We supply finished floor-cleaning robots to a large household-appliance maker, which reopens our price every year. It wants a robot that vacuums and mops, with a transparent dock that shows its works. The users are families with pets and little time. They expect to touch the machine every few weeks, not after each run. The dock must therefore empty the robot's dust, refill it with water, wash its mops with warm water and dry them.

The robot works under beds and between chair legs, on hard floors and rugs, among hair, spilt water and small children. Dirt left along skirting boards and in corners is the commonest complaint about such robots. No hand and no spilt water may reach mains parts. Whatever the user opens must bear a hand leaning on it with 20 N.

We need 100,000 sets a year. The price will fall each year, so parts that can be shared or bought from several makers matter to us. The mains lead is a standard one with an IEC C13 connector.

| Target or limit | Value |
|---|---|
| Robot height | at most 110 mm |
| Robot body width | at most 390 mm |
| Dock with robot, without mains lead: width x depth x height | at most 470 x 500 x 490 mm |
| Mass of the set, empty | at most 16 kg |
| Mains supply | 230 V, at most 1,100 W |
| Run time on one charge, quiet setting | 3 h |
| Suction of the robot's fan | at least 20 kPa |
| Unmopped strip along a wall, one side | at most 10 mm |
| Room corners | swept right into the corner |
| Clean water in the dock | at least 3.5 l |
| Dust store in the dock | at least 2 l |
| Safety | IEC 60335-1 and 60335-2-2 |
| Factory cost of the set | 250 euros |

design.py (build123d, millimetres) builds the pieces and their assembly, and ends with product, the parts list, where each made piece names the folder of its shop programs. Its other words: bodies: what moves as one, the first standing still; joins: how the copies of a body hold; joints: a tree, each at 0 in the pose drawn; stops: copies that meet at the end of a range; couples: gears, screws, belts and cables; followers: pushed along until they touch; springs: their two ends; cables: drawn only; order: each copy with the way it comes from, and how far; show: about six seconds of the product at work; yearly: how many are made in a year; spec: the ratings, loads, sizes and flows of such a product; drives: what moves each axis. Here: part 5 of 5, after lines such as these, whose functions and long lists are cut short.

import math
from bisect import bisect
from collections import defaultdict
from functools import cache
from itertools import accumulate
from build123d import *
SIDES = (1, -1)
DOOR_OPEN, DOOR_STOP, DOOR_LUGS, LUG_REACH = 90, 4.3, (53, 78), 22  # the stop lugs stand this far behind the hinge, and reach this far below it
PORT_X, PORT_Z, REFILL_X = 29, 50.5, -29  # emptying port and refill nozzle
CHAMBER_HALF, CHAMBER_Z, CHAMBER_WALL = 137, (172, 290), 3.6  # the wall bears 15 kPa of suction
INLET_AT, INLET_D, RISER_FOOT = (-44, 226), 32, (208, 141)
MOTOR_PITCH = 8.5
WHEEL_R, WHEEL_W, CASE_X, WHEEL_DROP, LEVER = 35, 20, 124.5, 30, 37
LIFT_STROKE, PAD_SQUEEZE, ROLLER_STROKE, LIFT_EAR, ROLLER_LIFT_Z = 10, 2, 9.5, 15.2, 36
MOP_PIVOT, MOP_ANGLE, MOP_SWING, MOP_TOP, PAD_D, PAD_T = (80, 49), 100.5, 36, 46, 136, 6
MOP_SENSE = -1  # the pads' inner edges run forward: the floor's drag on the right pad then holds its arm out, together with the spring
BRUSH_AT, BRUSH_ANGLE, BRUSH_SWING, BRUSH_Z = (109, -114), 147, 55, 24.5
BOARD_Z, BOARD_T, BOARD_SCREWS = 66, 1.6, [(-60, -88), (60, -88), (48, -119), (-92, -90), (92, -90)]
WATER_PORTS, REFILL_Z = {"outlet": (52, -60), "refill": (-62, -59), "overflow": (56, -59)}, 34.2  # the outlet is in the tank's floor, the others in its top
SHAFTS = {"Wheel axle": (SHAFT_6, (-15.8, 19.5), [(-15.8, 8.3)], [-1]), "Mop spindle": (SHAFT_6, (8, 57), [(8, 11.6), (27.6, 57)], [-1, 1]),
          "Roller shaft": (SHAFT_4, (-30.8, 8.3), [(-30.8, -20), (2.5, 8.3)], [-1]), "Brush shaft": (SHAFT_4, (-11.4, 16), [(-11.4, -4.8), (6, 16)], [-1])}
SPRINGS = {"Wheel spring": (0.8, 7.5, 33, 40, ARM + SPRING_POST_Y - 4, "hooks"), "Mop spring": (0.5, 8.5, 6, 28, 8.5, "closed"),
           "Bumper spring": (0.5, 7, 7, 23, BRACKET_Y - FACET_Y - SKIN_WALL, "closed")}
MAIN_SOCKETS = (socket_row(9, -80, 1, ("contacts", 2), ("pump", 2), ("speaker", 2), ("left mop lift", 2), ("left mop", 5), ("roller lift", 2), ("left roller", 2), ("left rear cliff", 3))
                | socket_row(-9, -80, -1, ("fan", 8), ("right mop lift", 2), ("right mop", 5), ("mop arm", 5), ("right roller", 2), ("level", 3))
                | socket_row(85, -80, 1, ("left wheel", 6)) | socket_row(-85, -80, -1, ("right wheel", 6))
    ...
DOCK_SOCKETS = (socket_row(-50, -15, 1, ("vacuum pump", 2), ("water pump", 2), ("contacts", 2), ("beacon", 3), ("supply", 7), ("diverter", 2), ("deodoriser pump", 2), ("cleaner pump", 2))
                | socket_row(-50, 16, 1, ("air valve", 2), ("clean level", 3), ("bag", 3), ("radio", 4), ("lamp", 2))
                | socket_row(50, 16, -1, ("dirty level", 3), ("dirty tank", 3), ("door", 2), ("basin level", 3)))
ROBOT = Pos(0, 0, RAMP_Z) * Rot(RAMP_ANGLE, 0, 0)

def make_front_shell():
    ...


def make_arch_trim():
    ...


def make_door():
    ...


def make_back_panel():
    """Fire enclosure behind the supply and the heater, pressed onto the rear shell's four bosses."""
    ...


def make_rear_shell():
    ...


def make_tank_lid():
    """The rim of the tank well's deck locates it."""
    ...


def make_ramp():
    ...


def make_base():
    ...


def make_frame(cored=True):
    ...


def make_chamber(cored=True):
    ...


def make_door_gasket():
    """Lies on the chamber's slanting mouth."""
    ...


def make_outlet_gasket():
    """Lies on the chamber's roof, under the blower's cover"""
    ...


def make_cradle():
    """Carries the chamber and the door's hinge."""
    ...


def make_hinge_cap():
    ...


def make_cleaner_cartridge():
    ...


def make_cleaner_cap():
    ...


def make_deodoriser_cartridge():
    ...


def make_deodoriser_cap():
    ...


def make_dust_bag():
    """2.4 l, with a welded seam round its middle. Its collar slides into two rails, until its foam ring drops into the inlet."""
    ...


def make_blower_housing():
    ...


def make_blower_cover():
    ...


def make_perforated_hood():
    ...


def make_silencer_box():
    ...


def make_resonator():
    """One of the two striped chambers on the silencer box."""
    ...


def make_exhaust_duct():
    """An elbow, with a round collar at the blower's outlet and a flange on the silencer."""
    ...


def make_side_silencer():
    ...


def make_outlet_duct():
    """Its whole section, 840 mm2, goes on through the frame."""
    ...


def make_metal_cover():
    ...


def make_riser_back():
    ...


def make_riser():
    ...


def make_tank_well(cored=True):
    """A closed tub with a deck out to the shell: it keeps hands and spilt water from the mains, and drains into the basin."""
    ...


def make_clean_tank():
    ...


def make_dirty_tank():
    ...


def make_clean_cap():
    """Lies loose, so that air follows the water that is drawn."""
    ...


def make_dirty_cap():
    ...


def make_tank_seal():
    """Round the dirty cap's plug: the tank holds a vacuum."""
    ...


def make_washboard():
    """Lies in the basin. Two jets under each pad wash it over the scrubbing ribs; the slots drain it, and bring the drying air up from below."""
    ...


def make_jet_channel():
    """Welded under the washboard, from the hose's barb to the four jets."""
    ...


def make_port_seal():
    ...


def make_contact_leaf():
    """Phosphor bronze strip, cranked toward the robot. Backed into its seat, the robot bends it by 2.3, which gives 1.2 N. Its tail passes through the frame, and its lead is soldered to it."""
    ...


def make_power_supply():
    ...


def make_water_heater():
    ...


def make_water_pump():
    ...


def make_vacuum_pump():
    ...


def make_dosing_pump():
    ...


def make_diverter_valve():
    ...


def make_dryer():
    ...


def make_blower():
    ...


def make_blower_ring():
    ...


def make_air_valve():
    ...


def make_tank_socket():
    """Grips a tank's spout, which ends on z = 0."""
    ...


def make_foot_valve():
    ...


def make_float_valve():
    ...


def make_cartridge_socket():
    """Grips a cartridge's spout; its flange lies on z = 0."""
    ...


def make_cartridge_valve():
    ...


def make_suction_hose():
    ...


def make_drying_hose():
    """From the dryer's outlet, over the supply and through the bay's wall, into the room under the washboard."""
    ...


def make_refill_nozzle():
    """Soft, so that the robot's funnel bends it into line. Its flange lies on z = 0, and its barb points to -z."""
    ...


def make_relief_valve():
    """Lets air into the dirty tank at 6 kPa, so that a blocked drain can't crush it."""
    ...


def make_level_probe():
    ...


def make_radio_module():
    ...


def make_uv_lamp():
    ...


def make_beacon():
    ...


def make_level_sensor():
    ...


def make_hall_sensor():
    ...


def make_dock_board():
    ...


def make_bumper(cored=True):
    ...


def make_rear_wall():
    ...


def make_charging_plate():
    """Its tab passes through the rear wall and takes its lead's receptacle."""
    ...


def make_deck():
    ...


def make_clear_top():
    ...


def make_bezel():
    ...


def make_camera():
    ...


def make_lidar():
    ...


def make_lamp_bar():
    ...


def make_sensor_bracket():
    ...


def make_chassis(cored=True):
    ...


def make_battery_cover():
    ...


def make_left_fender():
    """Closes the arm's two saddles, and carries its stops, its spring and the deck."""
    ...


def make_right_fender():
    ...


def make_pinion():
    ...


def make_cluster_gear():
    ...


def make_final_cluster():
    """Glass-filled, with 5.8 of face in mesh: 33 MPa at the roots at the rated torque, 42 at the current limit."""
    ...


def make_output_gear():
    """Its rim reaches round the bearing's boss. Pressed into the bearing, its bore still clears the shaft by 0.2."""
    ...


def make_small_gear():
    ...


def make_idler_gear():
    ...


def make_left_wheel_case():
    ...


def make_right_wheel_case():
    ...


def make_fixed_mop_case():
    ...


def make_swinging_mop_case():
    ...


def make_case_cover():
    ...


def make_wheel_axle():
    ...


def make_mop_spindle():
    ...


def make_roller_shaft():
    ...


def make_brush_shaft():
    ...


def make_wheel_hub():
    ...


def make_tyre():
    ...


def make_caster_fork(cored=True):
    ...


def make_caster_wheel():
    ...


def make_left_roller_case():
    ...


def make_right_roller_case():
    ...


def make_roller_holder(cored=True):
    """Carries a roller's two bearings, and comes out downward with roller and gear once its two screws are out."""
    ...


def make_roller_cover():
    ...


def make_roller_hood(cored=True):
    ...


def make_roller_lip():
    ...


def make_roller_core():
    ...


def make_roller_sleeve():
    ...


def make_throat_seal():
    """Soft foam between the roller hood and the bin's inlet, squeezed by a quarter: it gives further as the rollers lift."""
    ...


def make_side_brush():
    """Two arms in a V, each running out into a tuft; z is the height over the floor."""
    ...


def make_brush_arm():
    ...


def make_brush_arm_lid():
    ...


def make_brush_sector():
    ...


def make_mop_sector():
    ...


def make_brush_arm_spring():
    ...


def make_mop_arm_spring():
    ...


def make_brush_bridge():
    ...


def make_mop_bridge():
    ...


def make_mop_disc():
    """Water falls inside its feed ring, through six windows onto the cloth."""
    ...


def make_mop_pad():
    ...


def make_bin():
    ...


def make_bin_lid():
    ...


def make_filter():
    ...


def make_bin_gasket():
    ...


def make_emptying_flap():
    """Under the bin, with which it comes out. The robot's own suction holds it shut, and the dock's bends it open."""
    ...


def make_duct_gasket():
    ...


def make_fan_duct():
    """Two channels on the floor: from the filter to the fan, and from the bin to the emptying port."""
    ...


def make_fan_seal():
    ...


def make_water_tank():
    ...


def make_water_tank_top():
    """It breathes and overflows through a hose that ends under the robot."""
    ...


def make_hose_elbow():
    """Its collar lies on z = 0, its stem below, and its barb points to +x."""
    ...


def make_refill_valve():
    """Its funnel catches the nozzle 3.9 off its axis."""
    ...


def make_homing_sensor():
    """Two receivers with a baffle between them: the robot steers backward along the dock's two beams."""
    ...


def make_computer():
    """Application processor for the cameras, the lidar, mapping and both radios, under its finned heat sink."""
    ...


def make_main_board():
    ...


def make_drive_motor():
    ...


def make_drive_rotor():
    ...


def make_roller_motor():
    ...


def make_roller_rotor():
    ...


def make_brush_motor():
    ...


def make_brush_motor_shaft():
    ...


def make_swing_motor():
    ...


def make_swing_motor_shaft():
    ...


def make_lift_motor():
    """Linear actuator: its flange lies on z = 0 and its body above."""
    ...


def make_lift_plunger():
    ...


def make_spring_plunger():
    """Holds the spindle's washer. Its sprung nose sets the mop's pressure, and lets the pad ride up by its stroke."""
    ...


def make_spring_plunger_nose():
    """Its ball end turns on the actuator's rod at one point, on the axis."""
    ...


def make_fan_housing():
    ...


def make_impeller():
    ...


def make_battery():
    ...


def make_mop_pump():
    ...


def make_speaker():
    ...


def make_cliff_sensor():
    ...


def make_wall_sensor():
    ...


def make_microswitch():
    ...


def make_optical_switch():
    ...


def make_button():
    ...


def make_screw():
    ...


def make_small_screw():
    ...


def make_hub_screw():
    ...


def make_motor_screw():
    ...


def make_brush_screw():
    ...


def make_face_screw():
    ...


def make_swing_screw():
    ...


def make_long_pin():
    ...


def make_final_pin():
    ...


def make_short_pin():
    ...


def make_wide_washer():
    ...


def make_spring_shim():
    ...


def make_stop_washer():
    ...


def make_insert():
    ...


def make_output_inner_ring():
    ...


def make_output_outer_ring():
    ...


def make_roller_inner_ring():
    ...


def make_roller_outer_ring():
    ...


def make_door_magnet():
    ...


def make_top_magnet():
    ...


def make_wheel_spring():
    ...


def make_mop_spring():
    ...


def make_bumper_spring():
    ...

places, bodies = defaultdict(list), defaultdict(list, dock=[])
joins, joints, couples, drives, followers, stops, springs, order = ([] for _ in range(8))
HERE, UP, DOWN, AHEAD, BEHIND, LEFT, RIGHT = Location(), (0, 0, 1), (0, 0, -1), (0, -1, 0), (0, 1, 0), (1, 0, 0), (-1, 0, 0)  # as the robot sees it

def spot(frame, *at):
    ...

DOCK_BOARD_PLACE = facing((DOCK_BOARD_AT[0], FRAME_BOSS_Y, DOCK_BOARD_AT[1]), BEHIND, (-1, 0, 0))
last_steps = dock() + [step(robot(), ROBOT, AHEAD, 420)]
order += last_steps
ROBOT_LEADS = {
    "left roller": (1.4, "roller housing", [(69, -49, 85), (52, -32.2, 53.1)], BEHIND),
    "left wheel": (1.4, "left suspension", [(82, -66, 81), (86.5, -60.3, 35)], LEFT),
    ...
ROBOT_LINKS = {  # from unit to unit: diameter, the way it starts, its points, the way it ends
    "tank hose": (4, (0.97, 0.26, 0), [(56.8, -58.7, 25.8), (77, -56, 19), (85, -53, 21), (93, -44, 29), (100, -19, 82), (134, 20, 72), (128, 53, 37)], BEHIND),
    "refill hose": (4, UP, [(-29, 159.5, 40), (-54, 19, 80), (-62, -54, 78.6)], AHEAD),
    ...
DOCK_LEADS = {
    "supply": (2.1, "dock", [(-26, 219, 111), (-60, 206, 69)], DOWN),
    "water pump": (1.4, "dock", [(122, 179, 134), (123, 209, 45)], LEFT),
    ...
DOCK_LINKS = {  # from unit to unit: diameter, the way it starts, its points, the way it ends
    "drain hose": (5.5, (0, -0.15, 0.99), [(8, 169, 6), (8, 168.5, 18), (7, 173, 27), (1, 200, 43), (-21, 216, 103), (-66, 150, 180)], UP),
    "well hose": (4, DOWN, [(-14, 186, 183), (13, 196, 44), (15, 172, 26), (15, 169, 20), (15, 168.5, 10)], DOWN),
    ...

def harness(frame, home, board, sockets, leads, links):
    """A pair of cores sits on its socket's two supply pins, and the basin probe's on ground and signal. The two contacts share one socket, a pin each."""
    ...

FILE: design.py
cables = harness(ROBOT, "travel", Pos(0, 0, BOARD_Z), MAIN_SOCKETS, ROBOT_LEADS, ROBOT_LINKS) + harness(HERE, "dock", DOCK_BOARD_PLACE, DOCK_SOCKETS, DOCK_LEADS, DOCK_LINKS)

if __name__ == "__main__":
    assembly = Compound(children=[
        places["Base"][0] * make_base(),  # Base-1
        places["Ramp"][0] * make_ramp(),  # Ramp-1
        places["Washboard"][0] * make_washboard(),  # Washboard-1
        places["Power supply"][0] * make_power_supply(),  # Power supply-1
        *[at * make_screw() for at in places["Screw"]],  # Screw
        places["Water heater"][0] * make_water_heater(),  # Water heater-1
        places["Water pump"][0] * make_water_pump(),  # Water pump-1
        places["Vacuum pump"][0] * make_vacuum_pump(),  # Vacuum pump-1
        places["Dryer"][0] * make_dryer(),  # Dryer-1
        places["Frame"][0] * make_frame(),  # Frame-1
        places["Port seal"][0] * make_port_seal(),  # Port seal-1
        places["Beacon"][0] * make_beacon(),  # Beacon-1
        *[at * make_contact_leaf() for at in places["Contact leaf"]],  # Contact leaf
        *[at * make_small_screw() for at in places["Small screw"]],  # Small screw
        *[at * make_dosing_pump() for at in places["Dosing pump"]],  # Dosing pump
        places["Diverter valve"][0] * make_diverter_valve(),  # Diverter valve-1
        places["Dock board"][0] * make_dock_board(),  # Dock board-1
        places["Blower housing"][0] * make_blower_housing(),  # Blower housing-1
        places["Blower ring"][0] * make_blower_ring(),  # Blower ring-1
        places["Blower"][0] * make_blower(),  # Blower-1
        places["Perforated hood"][0] * make_perforated_hood(),  # Perforated hood-1
        places["Outlet duct"][0] * make_outlet_duct(),  # Outlet duct-1
        places["Side silencer"][0] * make_side_silencer(),  # Side silencer-1
        places["Exhaust duct"][0] * make_exhaust_duct(),  # Exhaust duct-1
        places["Silencer box"][0] * make_silencer_box(),  # Silencer box-1
        *[at * make_resonator() for at in places["Resonator"]],  # Resonator
        places["Blower cover"][0] * make_blower_cover(),  # Blower cover-1
        places["Radio module"][0] * make_radio_module(),  # Radio module-1
        places["Chamber"][0] * make_chamber(),  # Chamber-1
        places["UV lamp"][0] * make_uv_lamp(),  # UV lamp-1
        places["Outlet gasket"][0] * make_outlet_gasket(),  # Outlet gasket-1
        *[at * make_cartridge_socket() for at in places["Cartridge socket"]],  # Cartridge socket
        places["Metal cover"][0] * make_metal_cover(),  # Metal cover-1
        places["Riser"][0] * make_riser(),  # Riser-1
        places["Riser back"][0] * make_riser_back(),  # Riser back-1
        places["Suction hose"][0] * make_suction_hose(),  # Suction hose-1
        places["Air valve"][0] * make_air_valve(),  # Air valve-1
        places["Dust bag"][0] * make_dust_bag(),  # Dust bag-1
        places["Door gasket"][0] * make_door_gasket(),  # Door gasket-1
        *[at * make_door_magnet() for at in places["Door magnet"]],  # Door magnet
        places["Cleaner cartridge"][0] * make_cleaner_cartridge(),  # Cleaner cartridge-1
        places["Cleaner cap"][0] * make_cleaner_cap(),  # Cleaner cap-1
        *[at * make_cartridge_valve() for at in places["Cartridge valve"]],  # Cartridge valve
        places["Deodoriser cartridge"][0] * make_deodoriser_cartridge(),  # Deodoriser cartridge-1
        places["Deodoriser cap"][0] * make_deodoriser_cap(),  # Deodoriser cap-1
        places["Door"][0] * make_door(),  # Door-1
        places["Cradle"][0] * make_cradle(),  # Cradle-1
        places["Hinge cap"][0] * make_hinge_cap(),  # Hinge cap-1
        places["Front shell"][0] * make_front_shell(),  # Front shell-1
        places["Arch trim"][0] * make_arch_trim(),  # Arch trim-1
        places["Tank well"][0] * make_tank_well(),  # Tank well-1
        places["Rear shell"][0] * make_rear_shell(),  # Rear shell-1
        places["Back panel"][0] * make_back_panel(),  # Back panel-1
        *[at * make_tank_socket() for at in places["Tank socket"]],  # Tank socket
        places["Clean tank"][0] * make_clean_tank(),  # Clean tank-1
        places["Clean cap"][0] * make_clean_cap(),  # Clean cap-1
        places["Foot valve"][0] * make_foot_valve(),  # Foot valve-1
        places["Dirty tank"][0] * make_dirty_tank(),  # Dirty tank-1
        places["Dirty cap"][0] * make_dirty_cap(),  # Dirty cap-1
        places["Float valve"][0] * make_float_valve(),  # Float valve-1
        places["Tank seal"][0] * make_tank_seal(),  # Tank seal-1
        places["Tank lid"][0] * make_tank_lid(),  # Tank lid-1
        places["Chassis"][0] * make_chassis(),  # Chassis-1
        *[at * make_cliff_sensor() for at in places["Cliff sensor"]],  # Cliff sensor
        places["Speaker"][0] * make_speaker(),  # Speaker-1
        places["Caster fork"][0] * make_caster_fork(),  # Caster fork-1
        places["Caster wheel"][0] * make_caster_wheel(),  # Caster wheel-1
        *[at * make_long_pin() for at in places["Long pin"]],  # Long pin
        *[at * make_final_pin() for at in places["Final pin"]],  # Final pin
        *[at * make_wide_washer() for at in places["Wide washer"]],  # Wide washer
        places["Battery"][0] * make_battery(),  # Battery-1
        places["Battery cover"][0] * make_battery_cover(),  # Battery cover-1
        places["Roller hood"][0] * make_roller_hood(),  # Roller hood-1
        places["Roller lip"][0] * make_roller_lip(),  # Roller lip-1
        places["Left roller case"][0] * make_left_roller_case(),  # Left roller case-1
        *[at * make_roller_cover() for at in places["Roller cover"]],  # Roller cover
        *[at * make_short_pin() for at in places["Short pin"]],  # Short pin
        *[at * make_roller_holder() for at in places["Roller holder"]],  # Roller holder
        *[at * make_roller_outer_ring() for at in places["Roller outer ring"]],  # Roller outer ring
        *[at * make_roller_inner_ring() for at in places["Roller inner ring"]],  # Roller inner ring
        *[at * make_roller_shaft() for at in places["Roller shaft"]],  # Roller shaft
        *[at * make_roller_core() for at in places["Roller core"]],  # Roller core
        *[at * make_roller_sleeve() for at in places["Roller sleeve"]],  # Roller sleeve
        *[at * make_small_gear() for at in places["Small gear"]],  # Small gear

        *[at * make_cluster_gear() for at in places["Cluster gear"]],  # Cluster gear
        *[at * make_roller_motor() for at in places["Roller motor"]],  # Roller motor
        *[at * make_roller_rotor() for at in places["Roller rotor"]],  # Roller rotor
        *[at * make_pinion() for at in places["Pinion"]],  # Pinion
        *[at * make_motor_screw() for at in places["Motor screw"]],  # Motor screw
        *[at * make_brush_screw() for at in places["Brush screw"]],  # Brush screw
        places["Right roller case"][0] * make_right_roller_case(),  # Right roller case-1
        *[at * make_lift_motor() for at in places["Lift motor"]],  # Lift motor
        *[at * make_lift_plunger() for at in places["Lift plunger"]],  # Lift plunger
        places["Left wheel case"][0] * make_left_wheel_case(),  # Left wheel case-1
        *[at * make_case_cover() for at in places["Case cover"]],  # Case cover
        *[at * make_output_outer_ring() for at in places["Output outer ring"]],  # Output outer ring
        *[at * make_output_inner_ring() for at in places["Output inner ring"]],  # Output inner ring
        *[at * make_output_gear() for at in places["Output gear"]],  # Output gear
        *[at * make_drive_motor() for at in places["Drive motor"]],  # Drive motor
        *[at * make_drive_rotor() for at in places["Drive rotor"]],  # Drive rotor
        *[at * make_wheel_axle() for at in places["Wheel axle"]],  # Wheel axle
        *[at * make_wheel_hub() for at in places["Wheel hub"]],  # Wheel hub
        *[at * make_tyre() for at in places["Tyre"]],  # Tyre
        *[at * make_hub_screw() for at in places["Hub screw"]],  # Hub screw
        places["Left fender"][0] * make_left_fender(),  # Left fender-1
        *[at * make_wheel_spring() for at in places["Wheel spring"]],  # Wheel spring
        *[at * make_microswitch() for at in places["Microswitch"]],  # Microswitch
        places["Right wheel case"][0] * make_right_wheel_case(),  # Right wheel case-1
        places["Right fender"][0] * make_right_fender(),  # Right fender-1
        *[at * make_brush_motor() for at in places["Brush motor"]],  # Brush motor
        *[at * make_brush_motor_shaft() for at in places["Brush motor shaft"]],  # Brush motor shaft
        places["Brush arm"][0] * make_brush_arm(),  # Brush arm-1
        places["Brush arm lid"][0] * make_brush_arm_lid(),  # Brush arm lid-1
        places["Idler gear"][0] * make_idler_gear(),  # Idler gear-1
        places["Brush shaft"][0] * make_brush_shaft(),  # Brush shaft-1
        *[at * make_face_screw() for at in places["Face screw"]],  # Face screw
        places["Brush bridge"][0] * make_brush_bridge(),  # Brush bridge-1
        *[at * make_swing_motor() for at in places["Swing motor"]],  # Swing motor
        *[at * make_swing_motor_shaft() for at in places["Swing motor shaft"]],  # Swing motor shaft
        *[at * make_swing_screw() for at in places["Swing screw"]],  # Swing screw
        *[at * make_side_brush() for at in places["Side brush"]],  # Side brush
        places["Fixed mop case"][0] * make_fixed_mop_case(),  # Fixed mop case-1
        *[at * make_mop_spindle() for at in places["Mop spindle"]],  # Mop spindle
        *[at * make_spring_shim() for at in places["Spring shim"]],  # Spring shim
        *[at * make_mop_spring() for at in places["Mop spring"]],  # Mop spring
        *[at * make_mop_disc() for at in places["Mop disc"]],  # Mop disc
        *[at * make_mop_pad() for at in places["Mop pad"]],  # Mop pad
        places["Swinging mop case"][0] * make_swinging_mop_case(),  # Swinging mop case-1
        places["Mop bridge"][0] * make_mop_bridge(),  # Mop bridge-1
        places["Fan duct"][0] * make_fan_duct(),  # Fan duct-1
        places["Fan seal"][0] * make_fan_seal(),  # Fan seal-1
        places["Bin gasket"][0] * make_bin_gasket(),  # Bin gasket-1
        places["Emptying flap"][0] * make_emptying_flap(),  # Emptying flap-1
        places["Duct gasket"][0] * make_duct_gasket(),  # Duct gasket-1
        places["Fan housing"][0] * make_fan_housing(),  # Fan housing-1
        places["Impeller"][0] * make_impeller(),  # Impeller-1
        places["Water tank"][0] * make_water_tank(),  # Water tank-1
        places["Water tank top"][0] * make_water_tank_top(),  # Water tank top-1
        places["Throat seal"][0] * make_throat_seal(),  # Throat seal-1
        places["Mop pump"][0] * make_mop_pump(),  # Mop pump-1
        *[at * make_wall_sensor() for at in places["Wall sensor"]],  # Wall sensor
        places["Main board"][0] * make_main_board(),  # Main board-1
        places["Deck"][0] * make_deck(),  # Deck-1
        places["Button"][0] * make_button(),  # Button-1
        *[at * make_top_magnet() for at in places["Top magnet"]],  # Top magnet
        places["Bezel"][0] * make_bezel(),  # Bezel-1
        places["Sensor bracket"][0] * make_sensor_bracket(),  # Sensor bracket-1
        places["Bumper"][0] * make_bumper(),  # Bumper-1
        places["Lidar"][0] * make_lidar(),  # Lidar-1
        places["Lamp bar"][0] * make_lamp_bar(),  # Lamp bar-1
        *[at * make_camera() for at in places["Camera"]],  # Camera
        *[at * make_bumper_spring() for at in places["Bumper spring"]],  # Bumper spring
        *[at * make_stop_washer() for at in places["Stop washer"]],  # Stop washer
        *[at * make_optical_switch() for at in places["Optical switch"]],  # Optical switch
        *[at * make_charging_plate() for at in places["Charging plate"]],  # Charging plate
        places["Rear wall"][0] * make_rear_wall(),  # Rear wall-1
        places["Refill valve"][0] * make_refill_valve(),  # Refill valve-1
        places["Bin"][0] * make_bin(),  # Bin-1
        places["Filter"][0] * make_filter(),  # Filter-1
        places["Bin lid"][0] * make_bin_lid(),  # Bin lid-1
        places["Clear top"][0] * make_clear_top(),  # Clear top-1
        places["Jet channel"][0] * make_jet_channel(),  # Jet channel-1
        places["Drying hose"][0] * make_drying_hose(),  # Drying hose-1
        places["Refill nozzle"][0] * make_refill_nozzle(),  # Refill nozzle-1
        places["Level probe"][0] * make_level_probe(),  # Level probe-1
        *[at * make_level_sensor() for at in places["Level sensor"]],  # Level sensor
        places["Hall sensor"][0] * make_hall_sensor(),  # Hall sensor-1
        places["Relief valve"][0] * make_relief_valve(),  # Relief valve-1
        *[at * make_final_cluster() for at in places["Final cluster"]],  # Final cluster
        places["Brush sector"][0] * make_brush_sector(),  # Brush sector-1
        places["Mop sector"][0] * make_mop_sector(),  # Mop sector-1
        places["Brush arm spring"][0] * make_brush_arm_spring(),  # Brush arm spring-1
        places["Mop arm spring"][0] * make_mop_arm_spring(),  # Mop arm spring-1
        *[at * make_spring_plunger() for at in places["Spring plunger"]],  # Spring plunger
        *[at * make_spring_plunger_nose() for at in places["Spring plunger nose"]],  # Spring plunger nose
        *[at * make_insert() for at in places["Insert"]],  # Insert
        *[at * make_hose_elbow() for at in places["Hose elbow"]],  # Hose elbow
        places["Computer"][0] * make_computer(),  # Computer-1
        places["Homing sensor"][0] * make_homing_sensor(),  # Homing sensor-1
    ])

WHITE, LIGHT, GREY, DARK, BLACK = "#f0f0f0 plastic", "#d2d2d2 plastic", "#a0a0a0 plastic", "#5c5c5e plastic", "#151516 plastic"
MADE = {  # material, finish, pieces
    ("PC", "clear"): ["Front shell", "Door", "Blower cover", "Bin", "Bin lid"],
    ("PC", "smoked grey clear"): ["Rear shell", "Clear top"],
    ("ABS V0", GREY): ["Frame", "Back panel", "Blower housing"],
    ("ABS V0", WHITE): ["Chamber", "Silencer box", "Side silencer"],
    ("ABS", WHITE): ["Cradle", "Hinge cap", "Brush arm"],
    ("PC-ABS", WHITE): ["Bumper", "Rear wall"],
    ("PC-ABS", LIGHT): ["Base", "Ramp", "Chassis", "Battery cover"],
    ("PC-ABS", GREY): ["Tank lid", "Washboard", "Jet channel", "Wheel hub", "Mop disc"],
    ("ABS", LIGHT): ["Exhaust duct", "Outlet duct", "Riser", "Riser back", "Perforated hood"],
    ("ABS", GREY): ["Resonator"],
    ("ABS", DARK): ["Arch trim", "Tank well", "Left fender", "Right fender", "Roller hood", "Fan duct"],
    ("ABS", BLACK): ["Deck", "Bezel"],
    ("PP", GREY): ["Cleaner cartridge", "Cleaner cap", "Deodoriser cartridge", "Deodoriser cap", "Clean tank", "Clean cap", "Dirty tank", "Dirty cap", "Water tank", "Water tank top"],
    ("PA6", DARK): ["Left wheel case", "Right wheel case", "Fixed mop case", "Swinging mop case", "Left roller case", "Right roller case", "Roller holder", "Roller core", "Brush arm lid"],
    ("PA6", WHITE): ["Pinion", "Small gear", "Caster fork"],
    ("PA6-GF30", BLACK): ["Final cluster"],
    ("acetal (POM)", WHITE): ["Cluster gear", "Idler gear", "Output gear", "Brush sector", "Mop sector"],
    ("acetal (POM)", DARK): ["Case cover", "Roller cover", "Caster wheel", "Brush bridge", "Mop bridge"],
    ("TPU", DARK): ["Tyre", "Roller sleeve"],
    ("TPU", GREY): ["Side brush"],
    ("rubber EPDM", "#8e8e90 rubber"): ["Tank seal", "Blower ring", "Roller lip", "Emptying flap"],
    ("foam", "grey foam"): ["Door gasket", "Outlet gasket"],
    ("foam", "black foam"): ["Bin gasket", "Duct gasket", "Fan seal", "Port seal", "Throat seal"],
    ("felt", "light grey felt"): ["Mop pad"],
    ("aluminium A380", "aluminium"): ["Metal cover"],
    ("galvanised steel DX51D", "zinc steel"): ["Sensor bracket"],
    ("phosphor bronze", "nickel"): ["Contact leaf", "Charging plate"],
    ("stainless steel 303", "stainless steel"): list(SHAFTS),
    ("spring steel", "steel"): [*SPRINGS, "Brush arm spring", "Mop arm spring"],
    ("FR4", "green"): ["Main board", "Dock board"],
}
# The ISO 7045 screws come with a locking patch
STANDARD = {"Screw": "TAPPING 2.9x9.5", "Small screw": "TAPPING 2.2x6.5", "Hub screw": "ISO7045 M3x8", "Motor screw": "ISO7045 M2.5x5", "Brush screw": "ISO7045 M2x6", "Face screw": "ISO7045 M2x5", "Swing screw": "ISO7045 M1.6x4",
            "Long pin": "ISO2338 2.5x18", "Final pin": "ISO2338 2.5x20", "Short pin": "ISO2338 2.5x14", "Door magnet": "MAGNET 6x3", "Top magnet": "MAGNET 6x2", "Insert": "INSERT M2x4",
            "Output inner ring": "BEARING 6800", "Output outer ring": "BEARING 6800", "Roller inner ring": "BEARING 684", "Roller outer ring": "BEARING 684"}
UNITS = [  # what is ordered, finish, and the grams of each piece
    ("ISO 7093 washer 3.2 x 9", "zinc steel", {"Wide washer": 0.3}),
    ("DIN 9021 washer 2.7 x 8", "zinc steel", {"Stop washer": 0.3}),
    ("DIN 988 shim 6 x 12 x 0.5", "steel", {"Spring shim": 0.3}),
    ("DC motor 28 x 33, 14.4 V 12 W, 10000 rpm, with magnetic encoder", "zinc steel", {"Drive motor": 75, "Drive rotor": 2.5}),
    ("DC motor 24 x 31, 14.4 V 8 W, 12000 rpm", "zinc steel", {"Roller motor": 49, "Roller rotor": 2.2}),
    ("geared DC motor 16 mm, 50 : 1, 14.4 V 2 W", "zinc steel", {"Brush motor": 29, "Brush motor shaft": 1.8}),
    ("geared DC motor N20, 298 : 1, 14.4 V 1 W, with position encoder", "brass", {"Swing motor": 10, "Swing motor shaft": 1}),
    ("linear actuator 20 mm, stroke 12, 20 N, 14.4 V 2 W, with end switches", "zinc steel", {"Lift motor": 24, "Lift plunger": 2}),
    ("brushless motor with suction fan, 14.4 V 80 W, 25 kPa, nine metal blades, with driver", DARK, {"Fan housing": 125, "Impeller": 25}),
    ("lithium-ion battery pack 14.4 V 5000 mAh, with protection, thermistor and keyed socket", "blue plastic", {"Battery": 350}),
    ("peristaltic pump 14.4 V 1.5 W", WHITE, {"Mop pump": 35}),
    ("refill check valve, 12 mm, with funnel, lip seal and 3 mm barb", WHITE, {"Refill valve": 1.2}),
    ("silicone nozzle 5 mm, with grommet and 3 mm barb", "grey rubber", {"Refill nozzle": 0.8}),
    ("hose elbow, 5 mm stem with O-ring, 3 mm barb", WHITE, {"Hose elbow": 0.3}),
    ("silicone vacuum relief valve 8 mm, opens at 6 kPa", "grey rubber", {"Relief valve": 0.4}),
    ("stretch hose 14 x 16, to 120 C", "grey rubber", {"Drying hose": 16}),
    ("capacitive level sensor 3.3 V", BLACK, {"Level sensor": 2}),
    ("level probe with two stainless electrodes", BLACK, {"Level probe": 1}),
    ("Hall sensor 3.3 V, self-adhesive", BLACK, {"Hall sensor": 0.5}),
    ("twin infrared receiver 3.3 V, 38 kHz", BLACK, {"Homing sensor": 1.5}),
    ("system-on-module 42 x 28, application processor, memory, Wi-Fi and Bluetooth 5.0 with antenna, microphone and heat sink, 14.4 V 3 W", "aluminium", {"Computer": 24}),
    ("spring plunger M3, hardened ball nose, stroke 3, 8 to 16 N", "stainless steel", {"Spring plunger": 0.8, "Spring plunger nose": 0.1}),
    ("silicone tank socket 20 mm, with valve pin and hose barb", "grey rubber", {"Tank socket": 5}),
    ("spring-loaded foot valve 16 mm", WHITE, {"Foot valve": 2}),
    ("float valve 20 mm, with 12 mm plug", WHITE, {"Float valve": 4}),
    ("silicone cartridge socket 8 mm, with valve pin and hose barb", "grey rubber", {"Cartridge socket": 1}),
    ("self-sealing cartridge valve 4.4 mm, vented", WHITE, {"Cartridge valve": 0.1}),
    ("speaker 24 mm, 8 ohm 1 W", BLACK, {"Speaker": 8}),
    ("infrared cliff sensor 3.3 V", BLACK, {"Cliff sensor": 2}),
    ("time-of-flight wall sensor 3.3 V", DARK, {"Wall sensor": 4}),
    ("plunger switch 12.8 x 5.8 x 6.5, 2 mm travel, 30 V 2 A", BLACK, {"Microswitch": 1}),
    ("reflective optical switch 3.3 V", BLACK, {"Optical switch": 0.3}),
    ("push button 12 mm, 50 mA", LIGHT, {"Button": 3}),
    ("fisheye camera module 3.3 V", "black glass", {"Camera": 6}),
    ("solid-state lidar module with two emitters, 3.3 V 1 W", "#2c2c30 plastic", {"Lidar": 22}),
    ("LED bar, six lamps, 3.3 V 0.3 W", "#c9c46a plastic", {"Lamp bar": 2}),
    ("pleated HEPA filter 48 x 22 x 30", "white paper", {"Filter": 9}),
    ("nonwoven dust bag 2.4 l with collar", "white fabric", {"Dust bag": 45}),
    ("stretch hose 21 x 25", "grey rubber", {"Suction hose": 35}),
    ("power supply 230 V to 20 V 3 A, with 16.8 V 2.5 A charger, fused C14 inlet and three relay outputs", BLACK, {"Power supply": 330}),
    ("flow heater 230 V 1000 W with thermostat and thermal fuse", "stainless steel", {"Water heater": 260}),
    ("diaphragm water pump 20 V 8 W, with sprung anti-siphon outlet, opens at 15 kPa", DARK, {"Water pump": 150}),
    ("diaphragm vacuum pump 20 V 8 W", DARK, {"Vacuum pump": 130}),
    ("peristaltic dosing pump 20 V 2 W", DARK, {"Dosing pump": 60}),
    ("three-way solenoid valve 20 V 3 W, on a manifold with two dosing ports", DARK, {"Diverter valve": 70}),
    ("solenoid air valve 20 V 3 W", LIGHT, {"Air valve": 110}),
    ("hot-air blower with PTC heater 230 V 55 W, thermostat and thermal fuse", DARK, {"Dryer": 170}),
    ("vacuum blower 230 V 600 W with thermal cut-out", "aluminium", {"Blower": 850}),
    ("Bluetooth module 3.3 V", "green", {"Radio module": 10}),
    ("UV-C LED strip 20 V 1 W", WHITE, {"UV lamp": 3}),
    ("infrared docking beacon 3.3 V", BLACK, {"Beacon": 5}),
]


def tapped(d, pitch, spots, start, end):
    return [{"male": False, "d": d, "pitch": pitch, "from": [*s, start], "to": [*s, end]} for s in spots]


pieces = {name: {"folder": name.lower().replace(" ", "_"), "material": material, "finish": finish} for (material, finish), names in MADE.items() for name in names}
pieces |= {name: {"bought": what} for name, what in STANDARD.items()}
pieces |= {name: {"bought": what, "finish": finish, "grams": grams} for what, finish, parts in UNITS for name, grams in parts.items()}
for name, d, pitch, half, deep in (("Drive motor", 2.5, 0.45, MOTOR_PITCH, 4.5), ("Roller motor", 2.5, 0.45, MOTOR_PITCH, 4.5), ("Brush motor", 2, 0.4, 5.5, 4.5), ("Swing motor", 1.6, 0.35, 4.5, 3)):
    pieces[name]["threads"] = tapped(d, pitch, [(0, s * half) for s in SIDES], 0, -deep)
pieces["Brush motor shaft"]["threads"] = tapped(2, 0.4, [(0, 0)], 11, 5)
pieces["Spring plunger"]["threads"] = [{"male": True, "d": 3, "pitch": 0.5, "from": [0, 0, 0], "to": [0, 0, -8]}]
for name in ("Contact leaf", "Suction hose", "Drying hose", "Dust bag"):
    pieces[name]["flexible"] = True
for name, material in (("Dust bag", "fabric"), ("Suction hose", "rubber"), ("Drying hose", "silicone"), ("Refill nozzle", "silicone"), ("Relief valve", "silicone"), ("Tank socket", "silicone"), ("Cartridge socket", "silicone"), ("Filter", "card")):
    pieces[name]["material"] = material

OUTING = 200
ROLL = math.degrees(OUTING / WHEEL_R)
product = {
    "name": "Vacuuming and mopping robot with transparent dock",
    "yearly": 100000,
    "pieces": pieces,
    "bodies": dict(bodies),
    "joins": joins,
    "joints": joints,
    "stops": stops,
    "couples": couples,
    "followers": followers,
    "springs": springs,
    "drives": drives,
    "cables": cables,
    "order": order,
    "show": [
        {"move": {"left mop lift": LIFT_STROKE, "right mop lift": LIFT_STROKE, "roller lift": ROLLER_STROKE}, "seconds": 0.5},
        {"move": {"travel": OUTING, "left wheel": ROLL, "right wheel": -ROLL}, "seconds": 1.2},
        {"move": {"brush swing": BRUSH_SWING, "mop swing": MOP_SWING, "left mop lift": 0, "right mop lift": 0, "roller lift": 0}, "seconds": 0.8},
        {"move": {"left brush": -360, "right brush": 360, "left mop": MOP_SENSE * 360, "right mop": -MOP_SENSE * 360, "left roller": 720, "right roller": -720, "fan": 1440}, "seconds": 1.2, "steady": True},
        {"move": {"brush swing": 0, "mop swing": 0, "left mop lift": LIFT_STROKE, "right mop lift": LIFT_STROKE}, "seconds": 0.6},
        {"move": {"travel": 0, "left wheel": 0, "right wheel": 0}, "seconds": 1.2},
        {"move": {"door": DOOR_OPEN, "left mop lift": 0, "right mop lift": 0}, "seconds": 0.8},
    ],
    "spec": {"size": [425, 453, 440], "grams": 14400, "volts": 230, "watts": 1100, "run_hours": 3, "hot": {"Water heater-1": 70},
             "flows": [{"of": "air", "in": spot(ROBOT, PORT_X, 120, REFILL_Z), "out": [CHAMBER_HALF - 2, *INLET_AT], "bore": 12}]},  # from the robot's emptying channel to the bag
}
